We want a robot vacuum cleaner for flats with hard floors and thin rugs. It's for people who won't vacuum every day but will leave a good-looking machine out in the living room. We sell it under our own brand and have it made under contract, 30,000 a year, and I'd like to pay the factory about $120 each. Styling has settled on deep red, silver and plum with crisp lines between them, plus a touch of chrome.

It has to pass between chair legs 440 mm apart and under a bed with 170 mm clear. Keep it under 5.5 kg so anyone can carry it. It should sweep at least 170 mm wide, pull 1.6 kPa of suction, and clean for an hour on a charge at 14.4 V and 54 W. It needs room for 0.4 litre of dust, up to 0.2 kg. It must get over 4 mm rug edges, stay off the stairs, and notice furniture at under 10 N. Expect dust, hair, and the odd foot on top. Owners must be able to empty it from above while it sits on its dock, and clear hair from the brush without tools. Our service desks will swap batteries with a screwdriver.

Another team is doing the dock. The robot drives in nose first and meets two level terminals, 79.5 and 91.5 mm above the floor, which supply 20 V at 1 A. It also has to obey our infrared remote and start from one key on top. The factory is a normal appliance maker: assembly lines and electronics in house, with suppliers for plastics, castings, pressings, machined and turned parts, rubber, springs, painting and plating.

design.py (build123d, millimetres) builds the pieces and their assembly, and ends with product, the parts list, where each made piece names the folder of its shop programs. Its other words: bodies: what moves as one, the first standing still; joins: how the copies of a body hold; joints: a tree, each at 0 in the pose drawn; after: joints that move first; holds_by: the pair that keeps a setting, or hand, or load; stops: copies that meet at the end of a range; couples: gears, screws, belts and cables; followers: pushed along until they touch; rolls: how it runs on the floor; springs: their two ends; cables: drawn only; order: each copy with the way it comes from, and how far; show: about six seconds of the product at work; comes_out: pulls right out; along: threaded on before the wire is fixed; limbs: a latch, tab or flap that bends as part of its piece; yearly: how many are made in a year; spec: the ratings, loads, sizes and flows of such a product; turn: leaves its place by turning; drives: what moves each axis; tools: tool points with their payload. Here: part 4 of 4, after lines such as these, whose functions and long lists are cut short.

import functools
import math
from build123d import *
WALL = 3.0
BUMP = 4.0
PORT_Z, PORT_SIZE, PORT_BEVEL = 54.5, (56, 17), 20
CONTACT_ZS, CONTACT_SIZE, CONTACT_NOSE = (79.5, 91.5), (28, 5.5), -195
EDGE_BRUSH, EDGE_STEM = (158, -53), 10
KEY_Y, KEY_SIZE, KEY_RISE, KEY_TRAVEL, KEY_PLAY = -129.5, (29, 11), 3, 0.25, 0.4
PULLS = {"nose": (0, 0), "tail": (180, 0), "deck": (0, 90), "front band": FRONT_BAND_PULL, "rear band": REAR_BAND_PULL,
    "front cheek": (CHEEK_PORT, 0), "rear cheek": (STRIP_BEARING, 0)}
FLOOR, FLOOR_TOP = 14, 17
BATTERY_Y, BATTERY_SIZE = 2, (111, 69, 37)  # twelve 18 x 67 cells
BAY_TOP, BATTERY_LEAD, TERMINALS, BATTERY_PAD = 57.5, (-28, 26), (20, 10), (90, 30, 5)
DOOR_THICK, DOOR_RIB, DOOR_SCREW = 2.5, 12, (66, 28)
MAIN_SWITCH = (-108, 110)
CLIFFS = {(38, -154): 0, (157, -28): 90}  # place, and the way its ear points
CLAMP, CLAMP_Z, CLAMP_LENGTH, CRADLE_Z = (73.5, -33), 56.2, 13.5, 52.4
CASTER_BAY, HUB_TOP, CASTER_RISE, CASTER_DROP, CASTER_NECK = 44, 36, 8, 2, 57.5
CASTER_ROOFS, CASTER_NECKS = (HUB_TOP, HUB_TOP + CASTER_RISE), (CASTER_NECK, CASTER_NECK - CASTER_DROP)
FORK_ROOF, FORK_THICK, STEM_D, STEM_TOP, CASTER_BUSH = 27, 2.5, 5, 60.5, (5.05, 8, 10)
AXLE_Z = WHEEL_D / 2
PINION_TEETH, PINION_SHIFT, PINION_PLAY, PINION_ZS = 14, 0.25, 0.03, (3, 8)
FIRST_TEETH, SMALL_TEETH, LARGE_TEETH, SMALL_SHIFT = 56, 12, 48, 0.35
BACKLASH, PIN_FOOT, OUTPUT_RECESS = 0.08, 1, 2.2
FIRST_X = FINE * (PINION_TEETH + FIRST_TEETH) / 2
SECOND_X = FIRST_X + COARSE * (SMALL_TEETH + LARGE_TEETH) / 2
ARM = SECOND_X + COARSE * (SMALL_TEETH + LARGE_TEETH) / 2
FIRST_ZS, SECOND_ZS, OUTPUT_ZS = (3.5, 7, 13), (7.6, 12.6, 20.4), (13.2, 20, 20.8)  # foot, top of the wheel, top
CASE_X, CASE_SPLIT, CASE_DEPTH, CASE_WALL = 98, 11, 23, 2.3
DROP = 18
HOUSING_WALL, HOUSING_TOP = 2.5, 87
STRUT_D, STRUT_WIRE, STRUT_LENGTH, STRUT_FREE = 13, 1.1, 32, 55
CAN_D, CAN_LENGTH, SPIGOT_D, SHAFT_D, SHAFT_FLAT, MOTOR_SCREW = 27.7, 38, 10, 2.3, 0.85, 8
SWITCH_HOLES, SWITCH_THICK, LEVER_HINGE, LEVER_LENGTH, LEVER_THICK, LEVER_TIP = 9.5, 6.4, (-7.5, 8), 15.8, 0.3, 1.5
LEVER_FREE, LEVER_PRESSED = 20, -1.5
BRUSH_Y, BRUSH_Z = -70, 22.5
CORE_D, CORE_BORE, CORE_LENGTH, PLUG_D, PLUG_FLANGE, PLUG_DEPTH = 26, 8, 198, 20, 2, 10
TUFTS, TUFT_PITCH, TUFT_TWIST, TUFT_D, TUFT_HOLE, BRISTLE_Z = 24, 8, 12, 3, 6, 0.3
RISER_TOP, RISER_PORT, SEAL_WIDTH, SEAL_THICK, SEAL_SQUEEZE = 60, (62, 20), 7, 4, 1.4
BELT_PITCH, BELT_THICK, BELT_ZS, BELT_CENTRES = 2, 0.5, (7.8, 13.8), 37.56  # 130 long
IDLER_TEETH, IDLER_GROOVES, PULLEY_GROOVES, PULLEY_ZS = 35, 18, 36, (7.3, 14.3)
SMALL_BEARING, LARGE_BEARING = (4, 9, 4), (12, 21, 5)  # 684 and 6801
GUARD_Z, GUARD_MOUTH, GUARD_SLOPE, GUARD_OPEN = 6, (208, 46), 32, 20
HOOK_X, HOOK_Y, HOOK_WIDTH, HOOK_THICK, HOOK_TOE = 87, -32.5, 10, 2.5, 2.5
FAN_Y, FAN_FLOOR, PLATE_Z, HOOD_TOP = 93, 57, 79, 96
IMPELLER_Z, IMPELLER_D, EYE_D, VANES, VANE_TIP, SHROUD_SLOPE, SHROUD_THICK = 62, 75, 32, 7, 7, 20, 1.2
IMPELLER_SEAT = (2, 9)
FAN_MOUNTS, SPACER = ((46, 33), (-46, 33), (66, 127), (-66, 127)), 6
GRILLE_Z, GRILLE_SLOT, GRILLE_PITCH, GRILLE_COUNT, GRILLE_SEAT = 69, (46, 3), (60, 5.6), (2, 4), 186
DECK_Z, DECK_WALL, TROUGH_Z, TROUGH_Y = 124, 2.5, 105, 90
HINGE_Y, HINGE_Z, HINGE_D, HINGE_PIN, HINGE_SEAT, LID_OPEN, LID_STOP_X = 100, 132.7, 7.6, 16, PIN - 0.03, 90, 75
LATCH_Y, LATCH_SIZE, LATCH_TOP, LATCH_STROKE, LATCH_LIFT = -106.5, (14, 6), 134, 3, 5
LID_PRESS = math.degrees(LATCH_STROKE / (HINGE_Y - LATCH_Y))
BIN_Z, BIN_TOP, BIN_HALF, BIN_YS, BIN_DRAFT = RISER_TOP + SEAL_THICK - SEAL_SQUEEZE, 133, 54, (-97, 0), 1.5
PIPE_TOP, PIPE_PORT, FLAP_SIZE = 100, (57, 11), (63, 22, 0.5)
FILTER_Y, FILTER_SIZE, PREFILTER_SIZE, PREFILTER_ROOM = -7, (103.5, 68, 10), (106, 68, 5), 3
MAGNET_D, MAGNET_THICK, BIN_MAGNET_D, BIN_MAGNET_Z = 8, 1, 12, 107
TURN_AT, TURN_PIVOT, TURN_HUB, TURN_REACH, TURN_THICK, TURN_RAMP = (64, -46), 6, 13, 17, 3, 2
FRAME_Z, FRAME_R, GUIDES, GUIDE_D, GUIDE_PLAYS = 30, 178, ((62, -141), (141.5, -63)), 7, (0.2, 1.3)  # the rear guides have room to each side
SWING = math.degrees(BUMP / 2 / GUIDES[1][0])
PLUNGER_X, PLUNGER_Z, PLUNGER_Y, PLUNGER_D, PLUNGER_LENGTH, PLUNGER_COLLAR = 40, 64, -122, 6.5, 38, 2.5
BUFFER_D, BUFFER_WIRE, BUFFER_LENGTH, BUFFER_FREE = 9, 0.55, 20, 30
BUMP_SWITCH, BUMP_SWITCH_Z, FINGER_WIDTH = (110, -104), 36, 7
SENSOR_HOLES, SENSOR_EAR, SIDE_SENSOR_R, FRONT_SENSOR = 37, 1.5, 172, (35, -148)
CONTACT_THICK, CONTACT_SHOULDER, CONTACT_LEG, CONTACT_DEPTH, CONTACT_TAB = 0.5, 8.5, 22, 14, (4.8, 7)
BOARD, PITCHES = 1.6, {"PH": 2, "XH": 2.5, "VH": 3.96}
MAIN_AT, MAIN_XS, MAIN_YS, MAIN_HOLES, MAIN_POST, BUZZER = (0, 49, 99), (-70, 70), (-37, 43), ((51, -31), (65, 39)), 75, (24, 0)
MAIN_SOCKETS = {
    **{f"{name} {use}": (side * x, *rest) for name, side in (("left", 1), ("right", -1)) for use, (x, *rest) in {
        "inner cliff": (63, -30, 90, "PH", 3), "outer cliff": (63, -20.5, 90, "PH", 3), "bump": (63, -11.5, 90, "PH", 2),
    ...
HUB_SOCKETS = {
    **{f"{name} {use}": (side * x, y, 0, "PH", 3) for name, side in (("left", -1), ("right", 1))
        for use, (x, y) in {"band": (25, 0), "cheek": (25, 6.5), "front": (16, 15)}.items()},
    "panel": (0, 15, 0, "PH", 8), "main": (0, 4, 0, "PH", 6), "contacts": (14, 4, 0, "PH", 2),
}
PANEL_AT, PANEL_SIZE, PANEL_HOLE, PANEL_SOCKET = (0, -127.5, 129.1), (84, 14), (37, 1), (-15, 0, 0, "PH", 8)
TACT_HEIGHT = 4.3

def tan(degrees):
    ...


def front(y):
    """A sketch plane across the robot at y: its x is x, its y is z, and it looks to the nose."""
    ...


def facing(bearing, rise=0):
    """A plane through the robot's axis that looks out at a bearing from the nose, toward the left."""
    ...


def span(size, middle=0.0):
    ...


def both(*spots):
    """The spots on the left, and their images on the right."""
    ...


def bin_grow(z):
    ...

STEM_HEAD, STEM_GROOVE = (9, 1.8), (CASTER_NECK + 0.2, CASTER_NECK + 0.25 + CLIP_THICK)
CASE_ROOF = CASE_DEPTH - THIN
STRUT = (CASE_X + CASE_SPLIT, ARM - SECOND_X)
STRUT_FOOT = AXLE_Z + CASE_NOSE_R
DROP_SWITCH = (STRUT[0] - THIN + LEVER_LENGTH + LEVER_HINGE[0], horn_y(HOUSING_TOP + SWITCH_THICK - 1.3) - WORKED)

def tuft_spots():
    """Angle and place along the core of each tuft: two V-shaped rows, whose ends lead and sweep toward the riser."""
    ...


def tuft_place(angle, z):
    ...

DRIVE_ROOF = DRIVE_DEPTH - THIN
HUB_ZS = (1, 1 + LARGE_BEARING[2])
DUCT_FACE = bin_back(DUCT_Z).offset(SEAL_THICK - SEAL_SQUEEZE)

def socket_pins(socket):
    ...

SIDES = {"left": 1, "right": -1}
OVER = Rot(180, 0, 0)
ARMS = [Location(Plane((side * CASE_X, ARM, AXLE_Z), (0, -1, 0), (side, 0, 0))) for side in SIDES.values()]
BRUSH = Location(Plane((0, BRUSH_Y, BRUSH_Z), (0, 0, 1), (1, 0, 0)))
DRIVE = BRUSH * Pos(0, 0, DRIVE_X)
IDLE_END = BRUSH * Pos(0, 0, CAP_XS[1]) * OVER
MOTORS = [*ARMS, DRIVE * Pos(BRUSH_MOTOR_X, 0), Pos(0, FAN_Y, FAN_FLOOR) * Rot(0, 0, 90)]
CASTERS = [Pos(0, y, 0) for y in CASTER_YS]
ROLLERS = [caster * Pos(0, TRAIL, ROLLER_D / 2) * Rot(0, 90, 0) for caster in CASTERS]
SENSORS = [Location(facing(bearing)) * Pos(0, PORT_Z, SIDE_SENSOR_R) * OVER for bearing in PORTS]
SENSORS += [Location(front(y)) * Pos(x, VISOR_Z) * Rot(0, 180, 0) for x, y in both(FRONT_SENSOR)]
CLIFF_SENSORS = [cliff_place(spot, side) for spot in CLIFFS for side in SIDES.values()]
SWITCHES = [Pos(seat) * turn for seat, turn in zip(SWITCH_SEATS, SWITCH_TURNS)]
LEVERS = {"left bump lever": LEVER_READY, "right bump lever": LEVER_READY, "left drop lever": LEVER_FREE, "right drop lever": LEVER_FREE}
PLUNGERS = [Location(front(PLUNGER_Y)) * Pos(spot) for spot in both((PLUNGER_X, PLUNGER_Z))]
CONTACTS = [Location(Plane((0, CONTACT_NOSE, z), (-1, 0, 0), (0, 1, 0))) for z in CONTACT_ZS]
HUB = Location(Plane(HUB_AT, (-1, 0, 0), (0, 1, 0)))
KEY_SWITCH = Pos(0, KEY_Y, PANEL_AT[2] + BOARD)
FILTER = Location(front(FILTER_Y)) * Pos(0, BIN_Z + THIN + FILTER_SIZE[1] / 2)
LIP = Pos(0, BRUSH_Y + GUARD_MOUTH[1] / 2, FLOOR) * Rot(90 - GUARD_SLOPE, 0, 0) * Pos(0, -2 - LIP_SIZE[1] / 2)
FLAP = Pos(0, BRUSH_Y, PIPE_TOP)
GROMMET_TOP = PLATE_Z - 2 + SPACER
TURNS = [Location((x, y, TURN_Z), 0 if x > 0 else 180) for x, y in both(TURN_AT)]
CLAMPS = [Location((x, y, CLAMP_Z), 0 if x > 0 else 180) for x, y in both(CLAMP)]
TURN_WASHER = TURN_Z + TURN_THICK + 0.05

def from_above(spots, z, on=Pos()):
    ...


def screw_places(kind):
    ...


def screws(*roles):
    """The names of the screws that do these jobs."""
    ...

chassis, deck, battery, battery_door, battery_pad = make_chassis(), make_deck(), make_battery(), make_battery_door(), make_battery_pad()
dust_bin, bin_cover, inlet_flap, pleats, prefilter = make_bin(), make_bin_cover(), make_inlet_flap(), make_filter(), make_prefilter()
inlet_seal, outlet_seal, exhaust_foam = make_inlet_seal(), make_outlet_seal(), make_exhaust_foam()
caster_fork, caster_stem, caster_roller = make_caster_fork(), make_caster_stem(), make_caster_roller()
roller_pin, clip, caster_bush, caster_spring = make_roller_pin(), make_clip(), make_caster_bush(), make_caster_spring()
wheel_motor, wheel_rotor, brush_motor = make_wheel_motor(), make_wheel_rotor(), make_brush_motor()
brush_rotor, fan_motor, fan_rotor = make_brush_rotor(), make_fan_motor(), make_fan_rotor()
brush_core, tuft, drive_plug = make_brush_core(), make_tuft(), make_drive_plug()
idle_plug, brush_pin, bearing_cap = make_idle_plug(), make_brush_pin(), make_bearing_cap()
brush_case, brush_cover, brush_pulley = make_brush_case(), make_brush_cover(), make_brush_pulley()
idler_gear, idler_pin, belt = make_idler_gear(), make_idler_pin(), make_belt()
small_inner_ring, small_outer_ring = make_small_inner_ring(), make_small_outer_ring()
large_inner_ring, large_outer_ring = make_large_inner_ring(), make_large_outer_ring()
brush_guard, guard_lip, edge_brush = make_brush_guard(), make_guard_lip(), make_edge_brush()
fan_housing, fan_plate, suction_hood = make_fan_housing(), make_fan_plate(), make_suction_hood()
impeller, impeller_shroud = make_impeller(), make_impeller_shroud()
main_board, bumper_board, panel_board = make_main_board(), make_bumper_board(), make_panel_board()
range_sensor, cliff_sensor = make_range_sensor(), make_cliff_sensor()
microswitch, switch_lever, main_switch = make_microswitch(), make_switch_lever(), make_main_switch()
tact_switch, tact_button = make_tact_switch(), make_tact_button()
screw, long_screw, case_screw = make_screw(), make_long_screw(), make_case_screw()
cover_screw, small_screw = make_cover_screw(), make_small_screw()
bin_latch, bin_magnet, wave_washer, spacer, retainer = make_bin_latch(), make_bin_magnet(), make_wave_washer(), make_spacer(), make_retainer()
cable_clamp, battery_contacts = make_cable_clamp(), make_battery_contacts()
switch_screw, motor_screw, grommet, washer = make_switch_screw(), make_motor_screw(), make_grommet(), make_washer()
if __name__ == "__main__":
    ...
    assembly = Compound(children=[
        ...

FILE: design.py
        *[place * Pos(0, 0, roof) * caster_bush for place, roof in zip(CASTERS, CASTER_ROOFS)],  # Caster bush
        CASTERS[1] * Pos(0, 0, FORK_ROOF + FORK_THICK) * caster_spring,  # Caster spring-1
        *[place * Pos(0, 0, STEM_GROOVE[0] + 0.03) * clip for place in CASTERS],  # Clip
        *[place * caster_roller for place in ROLLERS],  # Caster roller

        *[place * Pos(0, 0, -10) * roller_pin for place in ROLLERS],  # Roller pin

        BRUSH * brush_core,  # Brush core-1
        *[BRUSH * tuft_place(*spot) * tuft for spot in tuft_spots()],  # Tuft
        BRUSH * Pos(0, 0, CORE_LENGTH / 2) * drive_plug,  # Drive plug-1
        BRUSH * OVER * Pos(0, 0, CORE_LENGTH / 2) * idle_plug,  # Idle plug-1
        IDLE_END * Pos(0, 0, SMALL_BEARING[2]) * OVER * brush_pin,  # Brush pin-1
        IDLE_END * bearing_cap,  # Bearing cap-1
        *[place * small_inner_ring for place in (IDLE_END, DRIVE * Pos(0, 0, DRIVE_ROOF))],  # Small inner ring
        *[place * small_outer_ring for place in (IDLE_END, DRIVE * Pos(0, 0, DRIVE_ROOF))],  # Small outer ring
        DRIVE * Pos(0, 0, HUB_ZS[0]) * large_inner_ring,  # Large inner ring-1
        DRIVE * Pos(0, 0, HUB_ZS[0]) * large_outer_ring,  # Large outer ring-1
        DRIVE * brush_case,  # Brush case-1
        DRIVE * brush_cover,  # Brush cover-1
        DRIVE * brush_pulley,  # Brush pulley-1
        DRIVE * Pos(BELT_CENTRES, 0) * idler_gear,  # Idler gear-1
        DRIVE * Pos(BELT_CENTRES, 0, PIN_FOOT) * idler_pin,  # Idler pin-1
        DRIVE * belt,  # Belt-1
        MOTORS[2] * brush_motor,  # Brush motor-1
        MOTORS[2] * brush_rotor,  # Brush rotor-1
        Pos() * brush_guard,  # Brush guard-1
        LIP * guard_lip,  # Guard lip-1
        *[place * edge_brush for place in from_above(both(EDGE_BRUSH), FLOOR)],  # Edge brush

        Pos() * dust_bin,  # Bin-1
        Pos() * bin_cover,  # Bin cover-1
        FLAP * inlet_flap,  # Inlet flap-1
        FILTER * pleats,  # Filter-1
        FILTER * Pos(0, 0, FILTER_SIZE[2]) * prefilter,  # Prefilter-1
        Location(front(BIN_YS[1] + bin_grow(BIN_MAGNET_Z))) * Pos(0, BIN_MAGNET_Z) * bin_magnet,  # Bin magnet-1
        *[place * bin_latch for place in TURNS],  # Bin latch
        *[place * Pos(0, 0, -0.5) * wave_washer for place in TURNS],  # Wave washer
        Pos(0, BRUSH_Y, RISER_TOP) * inlet_seal,  # Inlet seal-1
        Location(DUCT_FACE.offset(-SEAL_THICK)) * outlet_seal,  # Outlet seal-1
        Pos() * fan_housing,  # Fan housing-1
        Pos() * fan_plate,  # Fan plate-1
        Pos() * suction_hood,  # Suction hood-1
        MOTORS[3] * Pos(0, 0, IMPELLER_Z - FAN_FLOOR) * impeller,  # Impeller-1
        Pos(0, FAN_Y, IMPELLER_Z) * impeller_shroud,  # Impeller shroud-1
        MOTORS[3] * fan_motor,  # Fan motor-1
        MOTORS[3] * fan_rotor,  # Fan rotor-1
        *[place * grommet for place in from_above(FAN_MOUNTS, PLATE_Z)],  # Grommet
        *[place * spacer for place in from_above(FAN_MOUNTS, GROMMET_TOP - SPACER)],  # Spacer
        *[place * washer for place in from_above(FAN_MOUNTS, GROMMET_TOP) + from_above(both(TURN_AT), TURN_WASHER)],  # Washer
        Pos(0, FAN_Y, IMPELLER_Z + IMPELLER_SEAT[1]) * retainer,  # Retainer-1

        Pos(0, BATTERY_Y, FLOOR) * battery,  # Battery-1
        Pos(0, BATTERY_Y, FLOOR - DOOR_THICK) * battery_door,  # Battery door-1
        Pos(0, BATTERY_Y, BAY_TOP - WALL) * OVER * battery_pad,  # Battery pad-1
        Pos(*BATTERY_LEAD, BAY_TOP - WALL) * OVER * battery_contacts,  # Battery contacts-1
        *[place * cable_clamp for place in CLAMPS],  # Cable clamp
        Pos(*MAIN_SWITCH, FLOOR) * OVER * main_switch,  # Main switch-1
        Pos(MAIN_AT) * main_board,  # Main board-1
        HUB * bumper_board,  # Bumper board-1
        Pos(PANEL_AT) * panel_board,  # Panel board-1
        KEY_SWITCH * tact_switch,  # Tact switch-1
        KEY_SWITCH * tact_button,  # Tact button-1
        *[place * range_sensor for place in SENSORS],  # Range sensor
        *[place * cliff_sensor for place in CLIFF_SENSORS],  # Cliff sensor
        *[place * microswitch for place in SWITCHES],  # Microswitch
        *[place * Location(LEVER_HINGE, angle) * switch_lever for place, angle in zip(SWITCHES, LEVERS.values())],  # Switch lever

        *[place * screw for place in screw_places("Screw")],  # Screw
        *[place * long_screw for place in screw_places("Long screw")],  # Long screw
        *[place * case_screw for place in screw_places("Case screw")],  # Case screw
        *[place * cover_screw for place in screw_places("Cover screw")],  # Cover screw
        *[place * small_screw for place in screw_places("Small screw")],  # Small screw
        *[place * switch_screw for place in screw_places("Switch screw")],  # Switch screw
        *[place * motor_screw for place in screw_places("Motor screw")],  # Motor screw
    ])


# ---------------------------------------------------------------- Product

X, Y, Z = [1, 0, 0], [0, 1, 0], [0, 0, 1]
AHEAD, DOWN, RIGHT = [0, -1, 0], [0, 0, -1], [-1, 0, 0]
RED, PLUM, SILVER, SMOKE, DARK = "#4a0a16 paint", "#3c1a26 paint", "#d2d2ce paint", "#17161a plastic", "dark grey plastic"


def made(material, finish, *names):
    return {name: {"folder": name.lower().replace(" ", "_"), "material": material, "finish": finish} for name in names}


def unit(name, material, finish, **grams):
    # A bought unit takes the material of its outside
    return {part.replace("_", " "): {"bought": name, "material": material, "finish": finish, "grams": weight} for part, weight in grams.items()}


def motor(use, name, can, rotor):
    parts = unit(name, "mild steel S235", "zinc steel", **{f"{use}_motor": can, f"{use}_rotor": rotor})
    parts[f"{use} motor"]["threads"] = [{"male": False, "d": 2.5, "pitch": 0.45, "from": [0, y, 0], "to": [0, y, -4]} for y in span(2 * MOTOR_SCREW)]
    return parts


def sided(*names):
    return [f"{side} {name}" for name in names for side in ("Left", "Right")]


def copies(name, count):
    return [f"{name}-{k}" for k in range(1, count + 1)]


def nth(k, *names):
    return [f"{name}-{k}" for name in names]


def at(place, *point):
    return [round(v, 2) for v in (place * Pos(*point)).position]


def toward(place, *way):
    return [round(v, 4) for v in (place * Pos(*way)).position - place.position]


def hinge(name, on, place, axis=X, **more):
    return {"name": name, "type": "hinge", "on": on, "moves": name, "at": place, "axis": axis, **more}


def put(names, way=None, travel=30, **more):
    return {"put": [names] if isinstance(names, str) else names, **({"from": way, "travel": travel} if way else {}), **more}


def group(name, *steps):
    return {"group": name, "steps": list(steps)}


def wheel_module(k, name):
    """Bodies, joins, joints, couples and steps of one wheel's swing arm."""
    arm, out, case, cover = ARMS[k - 1], [SIDES[name], 0, 0], f"{name.title()} gearcase-1", f"{name.title()} gear cover-1"
    can, rotor, pinion, first, second, output, axle, inner, outer, felt, wheel, tyre, clip = nth(
        k, "Wheel motor", "Wheel rotor", "Pinion", "First gear", "Second gear", "Output gear", "Axle",
        "Inner bush", "Outer bush", "Felt washer", "Wheel", "Tyre", "Clip")
    pins, inward = copies("Gear pin", 4)[2 * k - 2:2 * k], [-SIDES[name], 0, 0]
    return {
        "bodies": {
            f"{name} arm": [case, cover, can, inner, outer, felt, *pins, *screws(f"{name} motor", f"{name} case")],
            f"{name} wheel": [axle, output, wheel, tyre, clip], f"{name} second gear": [second],
            f"{name} first gear": [first], f"{name} rotor": [rotor, pinion],
        },
        "joins": [[pinion, rotor, "glue"], [inner, case, "press"], [outer, cover, "press"],
            [output, axle, "press"], [wheel, axle, "press"], [tyre, wheel, "overmould"]],
        "joints": [
            hinge(f"{name} arm", "body", at(arm, 0, 0, CASE_SPLIT), range=[0, DROP], lifted=True),
            *[hinge(f"{name} {shaft}", f"{name} arm", at(arm, x, 0, z)) for shaft, x, z in (
                ("wheel", ARM, CASE_ROOF), ("second gear", SECOND_X, SECOND_ZS[1]), ("first gear", FIRST_X, FIRST_ZS[1]), ("rotor", 0, 0))],
        ],
        "stops": [{"joint": f"{name} arm", "at": angle, "between": [case, f"{name.title()} wheel housing-1"]} for angle in (0, DROP)],
        "couples": [
            {"follows": f"{name} second gear", "drive": f"{name} wheel", "ratio": -LARGE_TEETH / SMALL_TEETH, "between": [second, output]},
            {"follows": f"{name} first gear", "drive": f"{name} second gear", "ratio": -LARGE_TEETH / SMALL_TEETH, "between": [first, second]},
            {"follows": f"{name} rotor", "drive": f"{name} first gear", "ratio": -FIRST_TEETH / PINION_TEETH, "between": [pinion, first]},
        ],
        "order": [group(
            f"{name} module", put(case), put([can, rotor], inward), put(screws(f"{name} motor"), out),
            put([pinion, inner, *pins], out), put(first, out), put(second, out),
            group(f"{name} axle", put(axle), put(output, inward)), put(f"@{name} axle", out),
            group(f"{name} cover", put(cover), put(outer, inward)), put(f"@{name} cover", out, 45), put(screws(f"{name} case"), out), put(felt, out),
            group(f"{name} wheel", put(wheel), put(tyre, in_place="poured")),  # the tyre is moulded on
            put(f"@{name} wheel", out), put(clip, path=[[0, 9, 0], [10 * SIDES[name], 0, 0]]))],
    }


def caster(k, name, sprung=False):
    """The same for one caster."""
    fork, stem, roller, pin, bush = nth(k, "Caster fork", "Caster stem", "Caster roller", "Roller pin", "Caster bush")
    swivel = hinge(f"{name} caster", "body", at(CASTERS[k - 1], 0, 0, CASTER_ROOFS[k - 1]), Z)
    if sprung:
        swivel |= {"type": "turn-slide", "range": [-CASTER_DROP, CASTER_RISE], "lifted": True}
    return {
        "bodies": {f"{name} caster": [fork, stem, pin, f"Clip-{k + 2}"], f"{name} roller": [roller]},
        "joins": [[stem, fork, "press"], [pin, fork, "press"], [bush, "Chassis-1", "press"]],
        "joints": [swivel, hinge(f"{name} roller", f"{name} caster", at(ROLLERS[k - 1], 0, 0, 0))],
        "order": [group(f"{name} caster", put(fork), put(stem, DOWN, 45), put(roller, DOWN), put(pin, X)), put(bush, DOWN, 50)],
    }


MODULES = [wheel_module(1, "left"), wheel_module(2, "right"), caster(1, "front"), caster(2, "rear", sprung=True)]


def of_modules(key):
    return [item for module in MODULES for item in (module[key].items() if key == "bodies" else module.get(key, []))]


def sensor_steps(k):
    inward = toward(SENSORS[k - 1], 0, 0, 1)
    return put(f"Range sensor-{k}", inward), put(screws(f"sensor {k}"), inward)


def pull_of(piece, side, way=1):
    bearing, rise = PULLS[piece]
    return toward(Location(facing(SIDES[side] * bearing, rise)), 0, 0, way)


def rear_flank_steps(k, side):
    """A rear band takes its cheek, strip and liner, and is screwed to deck and tail."""
    name, out, inward = side.title(), pull_of("rear cheek", side), pull_of("rear cheek", side, -1)
    flank = group(
        f"{side} flank", put(f"{name} rear band-1"), put(f"{name} rear cheek-1", out, 80), put(screws(f"{side} rear band"), inward),
        put(f"Chrome strip-{k}", out), put(f"{name} liner-1", inward, 100), put(screws(f"{side} liner"), inward))
    return flank, put(f"@{side} flank", pull_of("rear band", side), 150), put(screws(f"{side} deck", f"{side} tail"), pull_of("rear band", side, -1), 10)


def front_flank_steps(k, side):
    """A front band and cheek take their windows and sensors, and are screwed to each other, to the nose and to the frame."""
    name = side.title()
    panels = [group(f"{side} {panel}", put(f"{name} {panel}-1"), put(f"Side window-{port}", toward(SENSORS[port - 1], 0, 0, 1)), *sensor_steps(port))
        for panel, port in (("front band", k), ("front cheek", k + 2))]
    flank = group(f"{side} front flank", *panels, put(f"@{side} front band"), put(f"@{side} front cheek", pull_of("front cheek", side), 80),
        put(screws(f"{side} front band"), pull_of("front cheek", side, -1), 10))
    return (flank, put(f"@{side} front flank", pull_of("front band", side), 150), put(screws(f"{side} nose"), pull_of("front band", side, -1), 10),
        put(screws("stays")[k - 1], pull_of("front cheek", side, -1), 20))


def cable(d, colour, *corners, on="body"):
    """A lead along corners, each rounded to 3.6 diameters. A body's name before a corner says what the lead follows from there."""
    points, bodies, through = [], [], []
    for corner in corners:
        if isinstance(corner, str):
            on = corner
        else:
            points.append(Vector(*corner))
            bodies.append(on)
    ways = [(b - a).normalized() for a, b in zip(points, points[1:])]
    for point, body, before, after in zip(points, bodies, [None, *ways], [*ways, None]):
        back = 3.6 * d * tan(before.get_angle(after) / 2) if before and after else 0
        for way, step in ((before, -back), (after, back)):
            if way and (not through or math.dist(through[-1][1], tuple(point + way * step)) > 0.5):
                through.append([body, [round(v, 2) for v in point + way * step], [round(v, 4) for v in way]])
    return {"d": d, "finish": f"{colour} plastic", "through": through}


def plug(place, socket, pin=None, rise=0.0):
    """Where a lead meets its socket on a board: at the middle, or at one pin."""
    return at(place, *(socket[:2] if pin is None else socket_pins(socket)[pin]), BOARD + rise)


def into_main(name, z, pin=None):
    """The last two corners of a lead that comes down on an upright socket of the main board."""
    x, y, foot = plug(Pos(MAIN_AT), MAIN_SOCKETS[name], pin)
    return (x, y, z), (x, y, foot)


def into_hub(name, y, pin=None):
    x, foot, z = plug(HUB, HUB_SOCKETS[name], pin)
    return (x, y, z), (x, foot, z)


def into_edge(name, pin=None):
    """The same for a socket that lies at the main board's right edge."""
    x, y, z = plug(Pos(MAIN_AT), MAIN_SOCKETS[name], pin, 4.5)
    return (-90, y, z), (-60, y, z), (x, y, z - 4.5)


# The harness runs over the brush chamber in three lanes, under a clamp beside the battery bay, and rises ahead of the main board
LANES, LANE_Z, RISE_Y, ARCHES = (62, 65.2, 68.2), (CRADLE_Z + CLAMP_Z) / 2, 4, (114, 116.7, 119.4, 121.5)
PAIR = ("red", "black")


def aside(step, *corners):
    return [(x, y + step, z) for x, y, z in corners]


def side_cables(k, name):
    side = SIDES[name]

    def this_side(*corners):
        return [(side * x, y, z) for x, y, z in corners]

    def lane(n, y, socket):
        return *this_side((LANES[n], y, LANE_Z), (LANES[n], RISE_Y, LANE_Z), (LANES[n], RISE_Y, ARCHES[n])), *into_main(f"{name} {socket}", ARCHES[n])

    (inner, outer), cliff_top, switch_back = CLIFFS, FLOOR_TOP + 7, 6.2
    bump_y, bump_z = BUMP_SWITCH[1] + switch_back - 1, BUMP_SWITCH_Z + SWITCH_THICK - 1.8
    drop_y, drop_z = DROP_SWITCH[1] - switch_back + 1, HOUSING_TOP + SWITCH_THICK - 1.8
    band, cheek, ahead = (SENSORS[n + k - 1] for n in (0, 2, 4))
    wheel_way = *this_side((40, ARM - 11, AXLE_Z), (40, 47, 64), (84, 52, 64), (84, 70, 120)), *into_main(f"{name} wheel", 120)
    band_z, cheek_z = (into_hub(f"{name} {use}", 0)[0][2] for use in ("band", "cheek"))
    return [
        cable(2.2, "white", *this_side((inner[0] - 7, inner[1] + 3, cliff_top), (inner[0] - 7, inner[1] + 3, 50)), *lane(0, -128, "inner cliff")),
        cable(2.2, "white", *this_side((*outer, cliff_top), (*outer, 96), (100, 0, ARCHES[1])), *into_main(f"{name} outer cliff", ARCHES[1])),
        cable(1.8, "yellow", *this_side((BUMP_SWITCH[0], bump_y, bump_z), (BUMP_SWITCH[0], bump_y, LANE_Z)), *lane(2, bump_y, "bump")),
        cable(1.8, "yellow", *this_side((DROP_SWITCH[0], drop_y, drop_z), (DROP_SWITCH[0], drop_y, 108), (98, 76, ARCHES[0])),
            *into_main(f"{name} drop", ARCHES[0])),
        *[cable(d, colour, f"{name} arm", *aside(step, at(ARMS[k - 1], 11, 0, -CAN_LENGTH - 9)), "body", *aside(step, *wheel_way))
            for d, colour, step in ((1.5, "red", -1.9), (2.2, "grey", 0), (1.5, "black", 1.9))],
        cable(2.2, "white", at(band, 0, -12, -1), at(band, 0, -20, -1), *this_side((60, -140, band_z + 2)),
            *into_hub(f"{name} band", -140), on="bumper"),
        cable(2.2, "white", at(cheek, 0, -12, -1), at(cheek, 0, PORT_Z - cheek_z, -1),
            *this_side((95, -132, cheek_z)), *into_hub(f"{name} cheek", -140), on="bumper"),
        cable(2.2, "white", at(ahead, 0, -9.5, SENSOR_EAR), at(ahead, 0, -9.5, 14), *into_hub(f"{name} front", -134), on="bumper"),
    ]


def motor_and_supply_wires(pin, colour):
    """One of each pair: to the brush, the fan, the main switch and the contacts."""
    way, step = 1 - 2 * pin, 2.2 * pin
    tab, fan_tab = at(MOTORS[2], 1.4, 10 * way, -CAN_LENGTH - 2), at(MOTORS[3], -1.4, -10 * way, -CAN_LENGTH - 2)
    switch_tab, contact = (MAIN_SWITCH[0] - 3.5 * way, MAIN_SWITCH[1]), at(CONTACTS[pin], 0, CONTACT_SIZE[1] / 2, CONTACT_DEPTH + CONTACT_TAB[1])
    return [
        cable(1.6, colour, tab, (*tab[:2], 90), (68.7 - step, -50 - 3 * way, ARCHES[3]),
            (68.7 - step, 40 - 2 * step, ARCHES[3]), *into_main("brush", ARCHES[3] - step, 1 - pin)),
        cable(1.6, colour, fan_tab, (fan_tab[0], FAN_Y - 18, fan_tab[2]), (fan_tab[0], FAN_Y - 18, 30 - step), (fan_tab[0], 46, 30 - step),
            (74 + step, 46, 30 - step), (74 + step, 42, 113 + step), *into_main("fan", 113 + step, 1 - pin)),
        cable(2, "red", (*switch_tab, FLOOR + 17), (*switch_tab, 105), *into_edge("switch", 1 - pin)),
        cable(1.8, colour, contact, (0, -166, contact[2]), (-46 - step, -166, contact[2]), (-46 - step, -144 + step, contact[2]),
            *into_hub("contacts", -144 + step, pin), on="bumper"),
    ]


def bumper_lead():
    """Six cores and one plug. Its loop has 210 to spare: it is plugged in, and drawn out, with the bumper held clear of the body."""
    socket, corner = into_hub("main", -117)[::-1]
    return cable(
        3.6, "grey", "bumper", socket, corner, "body", (-75, *corner[1:]), (-75, -116, 104), (LANES[1], -116, 102), (LANES[1], -116, LANE_Z),
        (LANES[1], RISE_Y, LANE_Z), (LANES[1], RISE_Y, ARCHES[3]), *into_main("bumper", ARCHES[3]))


PORT_OWNERS = nth(1, *sided("front band", "front cheek"))
FLAP_ROOT = -3.5
LATCHES = ("left latch", "right latch")

product = {
    "name": "Samsung Hauzen robot vacuum cleaner",
    "yearly": 30000,
    "pieces": {
        **made("ABS", RED, "Nose", "Tail", "Lid"),
        **made("ABS", SILVER, *sided("front band", "rear band")),
        **made("ABS", PLUM, *sided("front cheek", "rear cheek")),
        **made("ABS", "chrome", "Chrome strip"),
        **made("PC", SMOKE, "Lid window", "Side window", "Front window", "Brow", "Start key"),
        **made("ABS", "black plastic", "Contact holder", "Exhaust grille"),
        **made("brass C260", "nickel", "Contact"),
        **made("PC-ABS", DARK, "Chassis", "Deck", "Bumper frame", "Battery door", *sided("liner", "wheel housing"), "Brush guard"),
        **made("ABS", "grey plastic", "Wheel", "Brush core", "Drive plug", "Idle plug"),
        **made("PA6-GF30", "grey plastic", "Fan housing", "Fan plate", "Suction hood"),
        **made("SAN", "clear", "Bin"),
        **made("PP", "grey plastic", "Bin cover"),
        **made("PA6-GF30", "black plastic", *sided("gearcase", "gear cover"), "Brush case", "Brush cover"),
        **made("acetal (POM)", "white plastic", "First gear", "Output gear", "Idler gear", "Brush pulley", "Bearing cap",
            "Guide bush", "Plunger", "Caster fork", "Impeller", "Impeller shroud", "Bin latch"),
        **made("PA6", "#e4dcc4 plastic", "Second gear", "Caster roller", "Cable clamp"),
        **made("TPE", "black rubber", "Tyre"),
        **made("brass C360", "brass", "Pinion"),
        **made("free-cutting steel 11SMnPb30", "nickel", "Axle"),
        **made("cold-heading steel C10C", "zinc steel", "Caster stem"),
        **made("spring steel", "steel", "Wheel spring", "Buffer spring", "Caster spring"),
        **made("foam", "dark grey foam", "Battery pad", "Inlet seal", "Outlet seal", "Exhaust seal", "Prefilter", "Exhaust foam"),
        **made("rubber", "black rubber", "Inlet flap", "Guard lip"),
        **made("felt", "white felt", "Felt washer"),
        **made("FR4", "green", "Main board", "Bumper board", "Panel board"),
        **motor("Wheel", "DC motor 385, 14.4 V 6 W, with Hall encoder", 52, 26),
        **motor("Brush", "DC motor 385, 14.4 V 10 W", 48, 24),
        **motor("Fan", "DC motor 385, 14.4 V 25 W, vented, ball bearings, thermal protector", 50, 25),
        **unit("NiMH battery pack 14.4 V 4 Ah with thermistor and thermal fuse", "steel DC01", "#2f7d46 plastic", Battery=780),
        **unit("infrared range sensor GP2D120, 5 V", "ABS", "black plastic", Range_sensor=4),
        **unit("reflective infrared cliff sensor, 5 V", "ABS", "black plastic", Cliff_sensor=2),
        **unit("lever microswitch SS-5GL13", "PBT-GF30", "black plastic", Microswitch=1.6),
        **unit("lever microswitch SS-5GL13", "stainless steel 304", "steel", Switch_lever=0.2),
        **unit("tact switch 6 x 6 x 4.3", "PA6", "black plastic", Tact_switch=0.2, Tact_button=0.05),
        **unit("magnetic push latch", "acetal (POM)", "black plastic", Push_latch=2.2, Latch_plunger=0.8),
        **unit("pleated filter 103.5 x 68 x 10", "card", "white", Filter=14),
        **unit("toothed belt 2GT 130 x 6", "rubber", "black rubber", Belt=1),
        **unit("nylon bristle tuft 3 x 17.5 with anchor staple", "PA6", "black plastic", Tuft=0.11),
        "Edge brush": {"bought": "screw-in stem brush 5 x 26", "material": "PA6", "finish": "grey plastic", "grams": 1,
                       "threads": [{"male": True, "d": 5, "pitch": -1.6, "from": [0, 0, 0], "to": [0, 0, EDGE_STEM]}]},
        **unit("rubber grommet 4 x 6 x 9", "rubber", "black rubber", Grommet=0.3),
        **unit("sprung battery contacts, 3 poles, 8 A", "PBT-GF30", "black plastic", Battery_contacts=2.5),
        **unit("large washer ISO 7093 M3", "mild steel S235", "zinc steel", Washer=0.35),
        **unit("wave spring washer 6.4 x 12 x 0.15, 1.3 free, 15 N at 0.5", "stainless steel 304", "steel", Wave_washer=0.1),
        **unit("hinge pin 3 x 16, knurled at one end", "stainless steel 304", "steel", Hinge_pin=0.9),
        **unit("spacer tube 3.1 x 4 x 6", "brass C360", "brass", Spacer=0.25),
        **unit("push-on retaining washer for a 2.3 shaft", "spring steel", "steel", Retainer=0.06),
        **unit("sintered bush 5 x 8 x 10", "sintered bronze", "bronze", Caster_bush=2),
        **unit("sintered bush 4 x 8 x 4", "sintered bronze", "bronze", Inner_bush=1),
        **unit("sintered bush 6 x 10 x 8", "sintered bronze", "bronze", Outer_bush=2.7),
        **{name: {"bought": standard} for name, standard in {
            "Screw": "TAPPING 2.9x9.5", "Long screw": "TAPPING 2.9x13", "Cover screw": "TAPPING 2.9x16", "Case screw": "TAPPING 2.9x19",
            "Small screw": "TAPPING 2.2x6.5", "Switch screw": "TAPPING 2.2x13", "Motor screw": "ISO7045 M2.5x5", "Clip": "DIN6799 4",
            "Gear pin": "ISO2338 3x22", "Idler pin": "ISO2338 3x16",
            "Roller pin": "ISO2338 3x20", "Brush pin": "ISO2338 4x16", "Magnet": "MAGNET 8x1",
            "Bin magnet": "MAGNET 12x1", "Main switch": "SWITCH rocker",
            "Small inner ring": "BEARING 684", "Small outer ring": "BEARING 684", "Large inner ring": "BEARING 6801",
            "Large outer ring": "BEARING 6801"}.items()},
    },
    "bodies": {
        "body": ["Chassis-1"],
        **dict(of_modules("bodies")),
        "brush": [*nth(1, "Brush core", "Drive plug", "Idle plug", "Brush pin", "Brush pulley", "Large inner ring"),
            *copies("Small inner ring", 2), *copies("Tuft", 2 * TUFTS)],
        "brush idler": ["Idler gear-1"],
        "brush rotor": ["Brush rotor-1", "Pinion-3"],
        "fan": nth(1, "Fan rotor", "Impeller", "Impeller shroud", "Retainer"),
        "bumper": [
            *nth(1, "Nose", "Front window", "Brow", "Contact holder", "Bumper frame", "Bumper board", "Panel board", "Tact switch"), *PORT_OWNERS,
            *copies("Side window", 4), *copies("Contact", 2), *copies("Guide bush", 4), *copies("Range sensor", 6),
            *screws("frame", "stays", "holder", "bumper board", "guides", "panel", *[f"sensor {k}" for k in range(1, 7)]),
            *screws(*[f"{side} {inner}" for side in SIDES for inner in ("nose", "front band")])],
        "key": ["Start key-1", "Tact button-1"],  # the key only lies on the button, which does not follow it through its play
        "lid": nth(1, "Lid", "Lid window", "Magnet"),
        "lid latch": ["Latch plunger-1"],
        "bin": nth(1, "Bin", "Bin cover", "Inlet flap", "Filter", "Prefilter", "Bin magnet"),
        **{name: [f"Bin latch-{k}"] for k, name in enumerate(LATCHES, 1)},
        **{name: [f"Switch lever-{k}"] for k, name in enumerate(LEVERS, 1)},
    },
    "joins": [
        *of_modules("joins"),
        # The two welds are ultrasonic; their energy directors are not drawn
        *[[*nth(1, a, b), "weld"] for a, b in (("Suction hood", "Fan plate"), ("Impeller shroud", "Impeller"))],
        *[[pin, "Deck-1", "press"] for pin in copies("Hinge pin", 2)],
        *[[window, owner, "glue"] for window, owner in zip(copies("Side window", 4), PORT_OWNERS)],
        *[[strip, cheek, "glue"] for strip, cheek in zip(copies("Chrome strip", 2), nth(1, *sided("rear cheek")))],
        *[[*nth(1, a, b), "glue"] for a, b in (
            ("Front window", "Nose"), ("Brow", "Nose"), ("Lid window", "Lid"), ("Magnet", "Lid"),
            ("Exhaust seal", "Tail"), ("Inlet flap", "Bin"), ("Inlet seal", "Chassis"),
            ("Outlet seal", "Fan plate"), ("Battery pad", "Chassis"), ("Guard lip", "Brush guard"),
            ("Drive plug", "Brush core"), ("Idle plug", "Brush core"))],
        *[[*nth(1, a, b), "glue"] for a, b in (("Bin magnet", "Bin"), ("Large outer ring", "Brush case"), ("Prefilter", "Filter"))],
        ["Tact switch-1", "Panel board-1", "solder"],
        *[[*nth(1, a, b), "snap"] for a, b in (("Main switch", "Chassis"), ("Battery contacts", "Chassis"),
            ("Push latch", "Deck"), ("Bin cover", "Bin"), ("Brush guard", "Chassis"))],
        *[[*nth(1, a, b), "press"] for a, b in (
            ("Impeller", "Fan rotor"), ("Retainer", "Fan rotor"), ("Brush pin", "Idle plug"),
            ("Small inner ring", "Brush pin"), ("Small outer ring", "Bearing cap"), ("Large inner ring", "Brush pulley"))],
        ["Small inner ring-2", "Brush pulley-1", "press"], ["Small outer ring-2", "Brush cover-1", "press"], ["Pinion-3", "Brush rotor-1", "glue"],
        *[[contact, "Contact holder-1", "glue"] for contact in copies("Contact", 2)],
        *[[tuft, "Brush core-1", "press"] for tuft in copies("Tuft", 2 * TUFTS)],  # stapled
    ],
    "joints": [
        *of_modules("joints"),
        hinge("brush", "body", at(DRIVE, 0, 0, 0)),
        hinge("brush idler", "body", at(DRIVE, BELT_CENTRES, 0, PULLEY_ZS[0])),
        hinge("brush rotor", "body", at(MOTORS[2], 0, 0, 0)),
        hinge("fan", "body", at(MOTORS[3], 0, 0, 0), Z),
        {"name": "bumper", "type": "turn-slide", "on": "body", "moves": "bumper", "at": [0, GUIDES[0][1], FRAME_Z], "axis": Y, "about": Z,
            "range": {"slide": [0, BUMP], "turn": [-SWING, SWING]}, "after": {"bumper.slide": BUMP / 2}},
        {"name": "key", "type": "slide", "on": "bumper", "moves": "key", "at": at(KEY_SWITCH, 0, 0, TACT_HEIGHT), "axis": DOWN,
            "range": [-KEY_PLAY, KEY_TRAVEL], "holds_by": ["Tact switch-1", "Tact button-1"]},
        # The magnetic push latch holds the lid level; pushed through its stroke, it lets go and lifts the lid
        hinge("lid", "body", [0, HINGE_Y, HINGE_Z], RIGHT, range=[-LID_PRESS, LID_OPEN], holds_by="hand"),
        {"name": "lid latch", "type": "slide", "on": "body", "moves": "lid latch", "at": [0, LATCH_Y, DECK_Z], "axis": DOWN,
            "range": [-LATCH_LIFT, LATCH_STROKE], "holds_by": ["Push latch-1", "Latch plunger-1"]},
        {"name": "bin", "type": "slide", "on": "body", "moves": "bin", "at": [0, sum(BIN_YS) / 2, BIN_Z], "axis": Z, "range": [0, 95],
            "comes_out": True, "holds_by": "hand", "after": {"lid": LID_OPEN, **dict.fromkeys(LATCHES, 90)}},
        *[hinge(name, "body", at(place, 0, 0, 0), Z, holds_by=nth(k, "Wave washer", "Bin latch"), after={"lid": LID_OPEN})
            for k, (name, place) in enumerate(zip(LATCHES, TURNS), 1)],
        *[hinge(name, "body", at(place, *LEVER_HINGE, SWITCH_THICK / 2), toward(place, 0, 0, 1), range=[LEVER_PRESSED - angle, LEVER_FREE - angle])
            for place, (name, angle) in zip(SWITCHES, LEVERS.items())],
    ],
    "stops": [
        *of_modules("stops"),
        {"joint": "bumper.slide", "at": 0, "between": ["Guide bush-1", "Chassis-1"]},
        {"joint": "bumper.slide", "at": BUMP, "between": ["Bumper frame-1", "Chassis-1"]},
        {"joint": "key", "at": -KEY_PLAY, "between": ["Start key-1", "Brow-1"]},
        {"joint": "key", "at": KEY_TRAVEL, "between": ["Tact button-1", "Tact switch-1"]},
        {"joint": "rear caster.slide", "at": -CASTER_DROP, "between": ["Clip-4", "Chassis-1"]},
        {"joint": "rear caster.slide", "at": CASTER_RISE, "between": ["Caster fork-2", "Caster bush-2"]},
        {"joint": "lid", "at": -LID_PRESS, "between": ["Lid-1", "Deck-1"]},
        {"joint": "lid", "at": LID_OPEN, "between": ["Lid-1", "Deck-1"]},
        {"joint": "bin", "at": 0, "between": ["Bin-1", "Deck-1"]},
    ],
    "couples": [
        *of_modules("couples"),
        {"follows": "brush idler", "drive": "brush", "between": ["Idler gear-1", "Brush pulley-1"], "belt": "Belt-1"},
        {"follows": "brush rotor", "drive": "brush idler", "ratio": -IDLER_TEETH / PINION_TEETH, "between": ["Pinion-3", "Idler gear-1"]},
    ],
    "followers": [
        *[{"joint": name, "between": [f"Switch lever-{k}", f"{other}-1"], "toward": 1}
            for k, (name, other) in enumerate(zip(LEVERS, ("Bumper frame", "Bumper frame", *sided("gearcase"))), 1)],
        {"joint": "lid latch", "between": ["Latch plunger-1", "Magnet-1"], "toward": -1},
    ],
    "rolls": {"along": AHEAD, "wheels": [["left wheel", "Tyre-1"], ["right wheel", "Tyre-2"],
        ["front roller", "Caster roller-1"], ["rear roller", "Caster roller-2"]]},
    "limbs": [{"name": "flap", "of": "Inlet flap-1", "box": [[-FLAP_SIZE[0], FLAP_ROOT, -1], [FLAP_SIZE[0], FLAP_SIZE[1], 2]],
        "at": at(FLAP, 0, FLAP_ROOT, FLAP_SIZE[2] / 2), "axis": X, "range": [0, 50]}],
    "springs": [
        *[{"copy": f"Wheel spring-{k}", "from": [f"{name} arm", [*spot, STRUT_FOOT]], "to": ["body", [*spot, STRUT_FOOT + STRUT_LENGTH]]}
            for k, (name, spot) in enumerate(zip(SIDES, both(STRUT)), 1)],
        *[{"copy": f"Buffer spring-{k}", "from": ["body", at(place, 0, 0, PLUNGER_COLLAR)],
            "to": ["bumper", at(place, 0, 0, PLUNGER_COLLAR + BUFFER_LENGTH)]} for k, place in enumerate(PLUNGERS, 1)],
        {"copy": "Caster spring-1", "from": ["rear caster", at(CASTERS[1], 0, 0, FORK_ROOF + FORK_THICK)], "to": ["body", at(CASTERS[1], 0, 0, CASTER_ROOFS[1])]},
    ],
    "drives": [
        *[{"joint": f"{name} wheel", "by": nth(k, "Wheel motor", "Wheel rotor"), "rated": 0.3, "peak": 0.9, "speed": 430}
            for k, name in enumerate(SIDES, 1)],
        {"joint": "brush", "by": ["Brush motor-1", "Brush rotor-1"], "rated": 0.06, "peak": 0.2, "speed": 7200},
        {"joint": "fan", "by": ["Fan motor-1", "Fan rotor-1"], "rated": 0.015, "peak": 0.05, "speed": 84000},
    ],
    "tools": [{"on": "Bin-1", "at": [0, sum(BIN_YS) / 2, PIPE_TOP], "payload_kg": 0.2}],
    # Rails: the pack gives 14.4 V through a 7.5 A fuse and the main switch, which cuts every drive; a step-down converter gives 5 V, 3 A; a regulator 3.3 V, 0.8 A.
    # The converter is fed by the pack or by the dock, and shuts down under about 11.5 V; the controllers switch the infrared sensors' 5 V off at rest.
    # Wheel motors: an H-bridge each, held to 0.85 A, which is their peak torque; a red and black pair,
    # and a four-core lead that brings 5 V to the encoder and takes its two signals back.
    # Brush and fan: a 6.5 A low-side switch each, and a red and black pair; each shunt shows the controller a jam, and the fan has a 3 A fuse of its own.
    # Their driver's inputs are pulled low. The brush's plug has two ways and the fan's three, of which one is empty: they can't be swapped.
    # Cliff sensors (three cores, 5 V, read through dividers), bump and wheel-drop switches (two cores): inputs of the controller;
    # a dropped wheel, or a bin whose magnet is missed, stops all motors.
    # Range sensors (three cores, 5 V) and the panel (twice four cores, pin to pin): inputs of the bumper board, which reports over the bumper's six-core lead.
    # Contacts: a red and black pair to the bumper board, fitted before that is screwed on, and two cores of its lead to the charger, 20 V, 1 A.
    # A lead of several cores is drawn as one, and without its keyed plug
    "cables": [
        *side_cables(1, "left"), *side_cables(2, "right"),
        *[wire for pin, colour in enumerate(PAIR) for wire in motor_and_supply_wires(pin, colour)],
        cable(3.5, "black", (*BATTERY_LEAD, BAY_TOP + WALL), (*BATTERY_LEAD, 73.5), (-48, 46, 73.5), (-90, 50, 73.5), *into_edge("battery")),
        *[cable(2.2, "grey", *[plug(Pos(PANEL_AT), PANEL_SOCKET, pin, rise) for rise in (-BOARD, -23)],
            *into_hub("panel", PANEL_AT[1] + step, pin), on="bumper") for pin, step in ((1, -4), (6, 4))],
        bumper_lead(),
    ],
    "order": [
        put("Chassis-1"),
        *of_modules("order"),
        put("Caster spring-1", DOWN, 50), put(["@front caster", "@rear caster"], DOWN, 70), put(["Clip-3", "Clip-4"], path=[[-9, 0, 0], [0, 0, 70]]),
        put([*copies("Edge brush", 2), "Main switch-1", "Battery pad-1", "Battery contacts-1"], DOWN, 50),
        put([*copies("Cliff sensor", 4), "Inlet seal-1"], Z, 100), put(screws("cliffs"), Z, 100),
        *[put(nth(k, "Microswitch", "Switch lever"), Z, 80) for k in (1, 2)], put(screws("bump switches"), Z, 80),
        put(copies("Plunger", 2), AHEAD, 60), put(screws("plungers"), path=[[0, 12, 0], [0, 0, 60]]),
        put(["@left module", "@right module"], Z, 120), put(copies("Wheel spring", 2), Z, 60),
        put(nth(1, *sided("wheel housing")), Z, 80), put(screws("housings"), Z, 80),
        *[put(nth(k, "Microswitch", "Switch lever"), Z) for k in (3, 4)], put(screws("drop switches"), Z, 40),
        group(
            "brush drive", put("Brush case-1"), put(nth(1, "Brush motor", "Brush rotor"), RIGHT, 50),
            put(screws("brush motor"), X), put(["Pinion-3", "Idler pin-1"], X),
            put(nth(1, "Large inner ring", "Large outer ring"), X), put("Idler gear-1", X),
            group("pulley", put("Brush pulley-1"), put("Belt-1", RIGHT)), put("@pulley", X),
            group("belt cover", put("Brush cover-1"), put(nth(2, "Small inner ring", "Small outer ring"), RIGHT)),
            put("@belt cover", X), put(screws("brush cover"), X)),
        put("@brush drive", Z, 110), put(screws("brush drive"), Z, 70),
        group(
            "blower", put("Fan housing-1"), put(nth(1, "Fan motor", "Fan rotor"), DOWN), put(screws("fan motor"), Z),
            group("impeller", put("Impeller-1"), put("Impeller shroud-1", Z)), put("@impeller", Z), put("Retainer-1", Z),
            group("duct", put("Fan plate-1"), put("Suction hood-1", Z), put("Outlet seal-1", AHEAD), put(copies("Grommet", 4), Z),
                put(copies("Spacer", 4), Z)), put("@duct", Z), put(screws("blower"), Z)),
        put("@blower", Z, 100), put(copies("Washer", 4), Z, 40), put(screws("mounts"), Z, 50), put("Main board-1", Z), put(screws("main board"), Z),
        put(copies("Cable clamp", 2), Z, 70), put(screws("clamps"), Z, 70),

        group(
            "shell", put("Deck-1"), put(nth(1, "Push latch", "Latch plunger"), Z, 50),
            group(
                "bin", put("Bin-1"), put("Bin magnet-1", Y), put("Inlet flap-1", Z, 80),
                group("cartridge", put("Filter-1"), put("Prefilter-1", AHEAD)), put("@cartridge", Z, 80), put("Bin cover-1", Z)),
            put("@bin", Z, 100),
            put(copies("Wave washer", 2), Z), put(copies("Bin latch", 2), Z), put(["Washer-5", "Washer-6"], Z), put(screws("latches"), Z),
            group("lid", put("Lid-1"), put("Lid window-1", Z), put("Magnet-1", DOWN)), put("@lid", Z, 50),
            put("Hinge pin-1", X), put("Hinge pin-2", RIGHT),
            group("tail", put("Tail-1"), put("Exhaust seal-1", AHEAD)), put("@tail", [0, 1, 0.5], 60),
            *rear_flank_steps(1, "left"), *rear_flank_steps(2, "right")),
        put("@shell", Z, 160), put(screws("shell"), DOWN, 120),
        put("Exhaust foam-1", Y), put("Exhaust grille-1", Y), put(screws("grille"), Y),
        group(
            "bumper", put("Nose-1"), put("Front window-1", Y, 80), *sensor_steps(5), *sensor_steps(6),
            put("Contact holder-1", Y, 80), put(screws("holder"), Y), put(copies("Contact", 2), AHEAD),
            put("Bumper board-1", Y, 60), put(screws("bumper board"), Y, 60),
            group("brow", put("Brow-1"), put("Start key-1", DOWN), group("panel", put("Panel board-1"), put(nth(1, "Tact switch", "Tact button"), Z)),
                put("@panel", DOWN), put(screws("panel"), DOWN)),
            put("@brow", [0, 1, 0.5], 50), put("Bumper frame-1", Y, 100), put(screws("frame"), Y, 100),
            *front_flank_steps(1, "left"), *front_flank_steps(2, "right")),
        # The bumper's lead is plugged in with the bumper held at the start of its way
        put(copies("Buffer spring", 2), AHEAD, 60), put("@bumper", AHEAD, 200), put(copies("Guide bush", 4), DOWN), put(screws("guides"), DOWN, 45),
        put("Battery-1", DOWN, 60), put("Battery door-1", DOWN), put(screws("door"), DOWN),
        group(
            "brush", put("Brush core-1"), put("Drive plug-1", X), put("Idle plug-1", RIGHT), put("Brush pin-1", RIGHT),
            *[put(f"Tuft-{k}", toward(BRUSH * tuft_place(*spot), 0, 0, 1), 15) for k, spot in enumerate(tuft_spots(), 1)],
            put(nth(1, "Small inner ring", "Small outer ring"), RIGHT), put("Bearing cap-1", RIGHT)),
        put("@brush", path=[[-6.5, 0, 0], [0, 0, -60]]),
        group("guard", put("Brush guard-1"), put("Guard lip-1", toward(LIP, 0, 0, 1), 15)),
        put("@guard", turn={"at": [0, HOOK_Y, (FLOOR + FLOOR_TOP) / 2], "axis": X, "angle": GUARD_OPEN}, path=[[0, -HOOK_TOE - 0.5, 0], [0, 0, -40]]),
    ],
    "show": [
        {"move": {"key": KEY_TRAVEL}, "seconds": 0.2},
        {"move": {"key": 0, "roll": 300, "brush": 1440, "fan": 2880, "flap": 45}, "seconds": 1.8, "steady": True},
        {"move": {"roll": 302, "bumper.slide": BUMP / 2, "bumper.turn": SWING, "brush": 1530, "fan": 3060}, "seconds": 0.2},
        {"move": {"roll": 304, "bumper.slide": BUMP, "bumper.turn": 0, "brush": 1620, "fan": 3240}, "seconds": 0.2},
        {"move": {"roll": 150, "bumper.slide": 0, "brush": 2520, "fan": 5040, "flap": 0}, "seconds": 1.1},
        {"move": {"lid": -LID_PRESS}, "seconds": 0.3},
        {"move": {"lid": LID_OPEN}, "seconds": 1},
        {"move": dict.fromkeys(LATCHES, 90), "seconds": 0.4},
        {"move": {"bin": 90}, "seconds": 1},
    ],
    "spec": {
        "grams": 4700,
        "volts": 14.4, "watts": 54, "run_hours": 1,
        "flows": [{"of": "air", "bar": 0.016, "in": [0, BRUSH_Y, RISER_TOP - 8],
            "out": [GRILLE_PITCH[0] / 2, GRILLE_SEAT - 2, GRILLE_Z], "open": {"flap": 45}, "bore": 6}],
    },
}
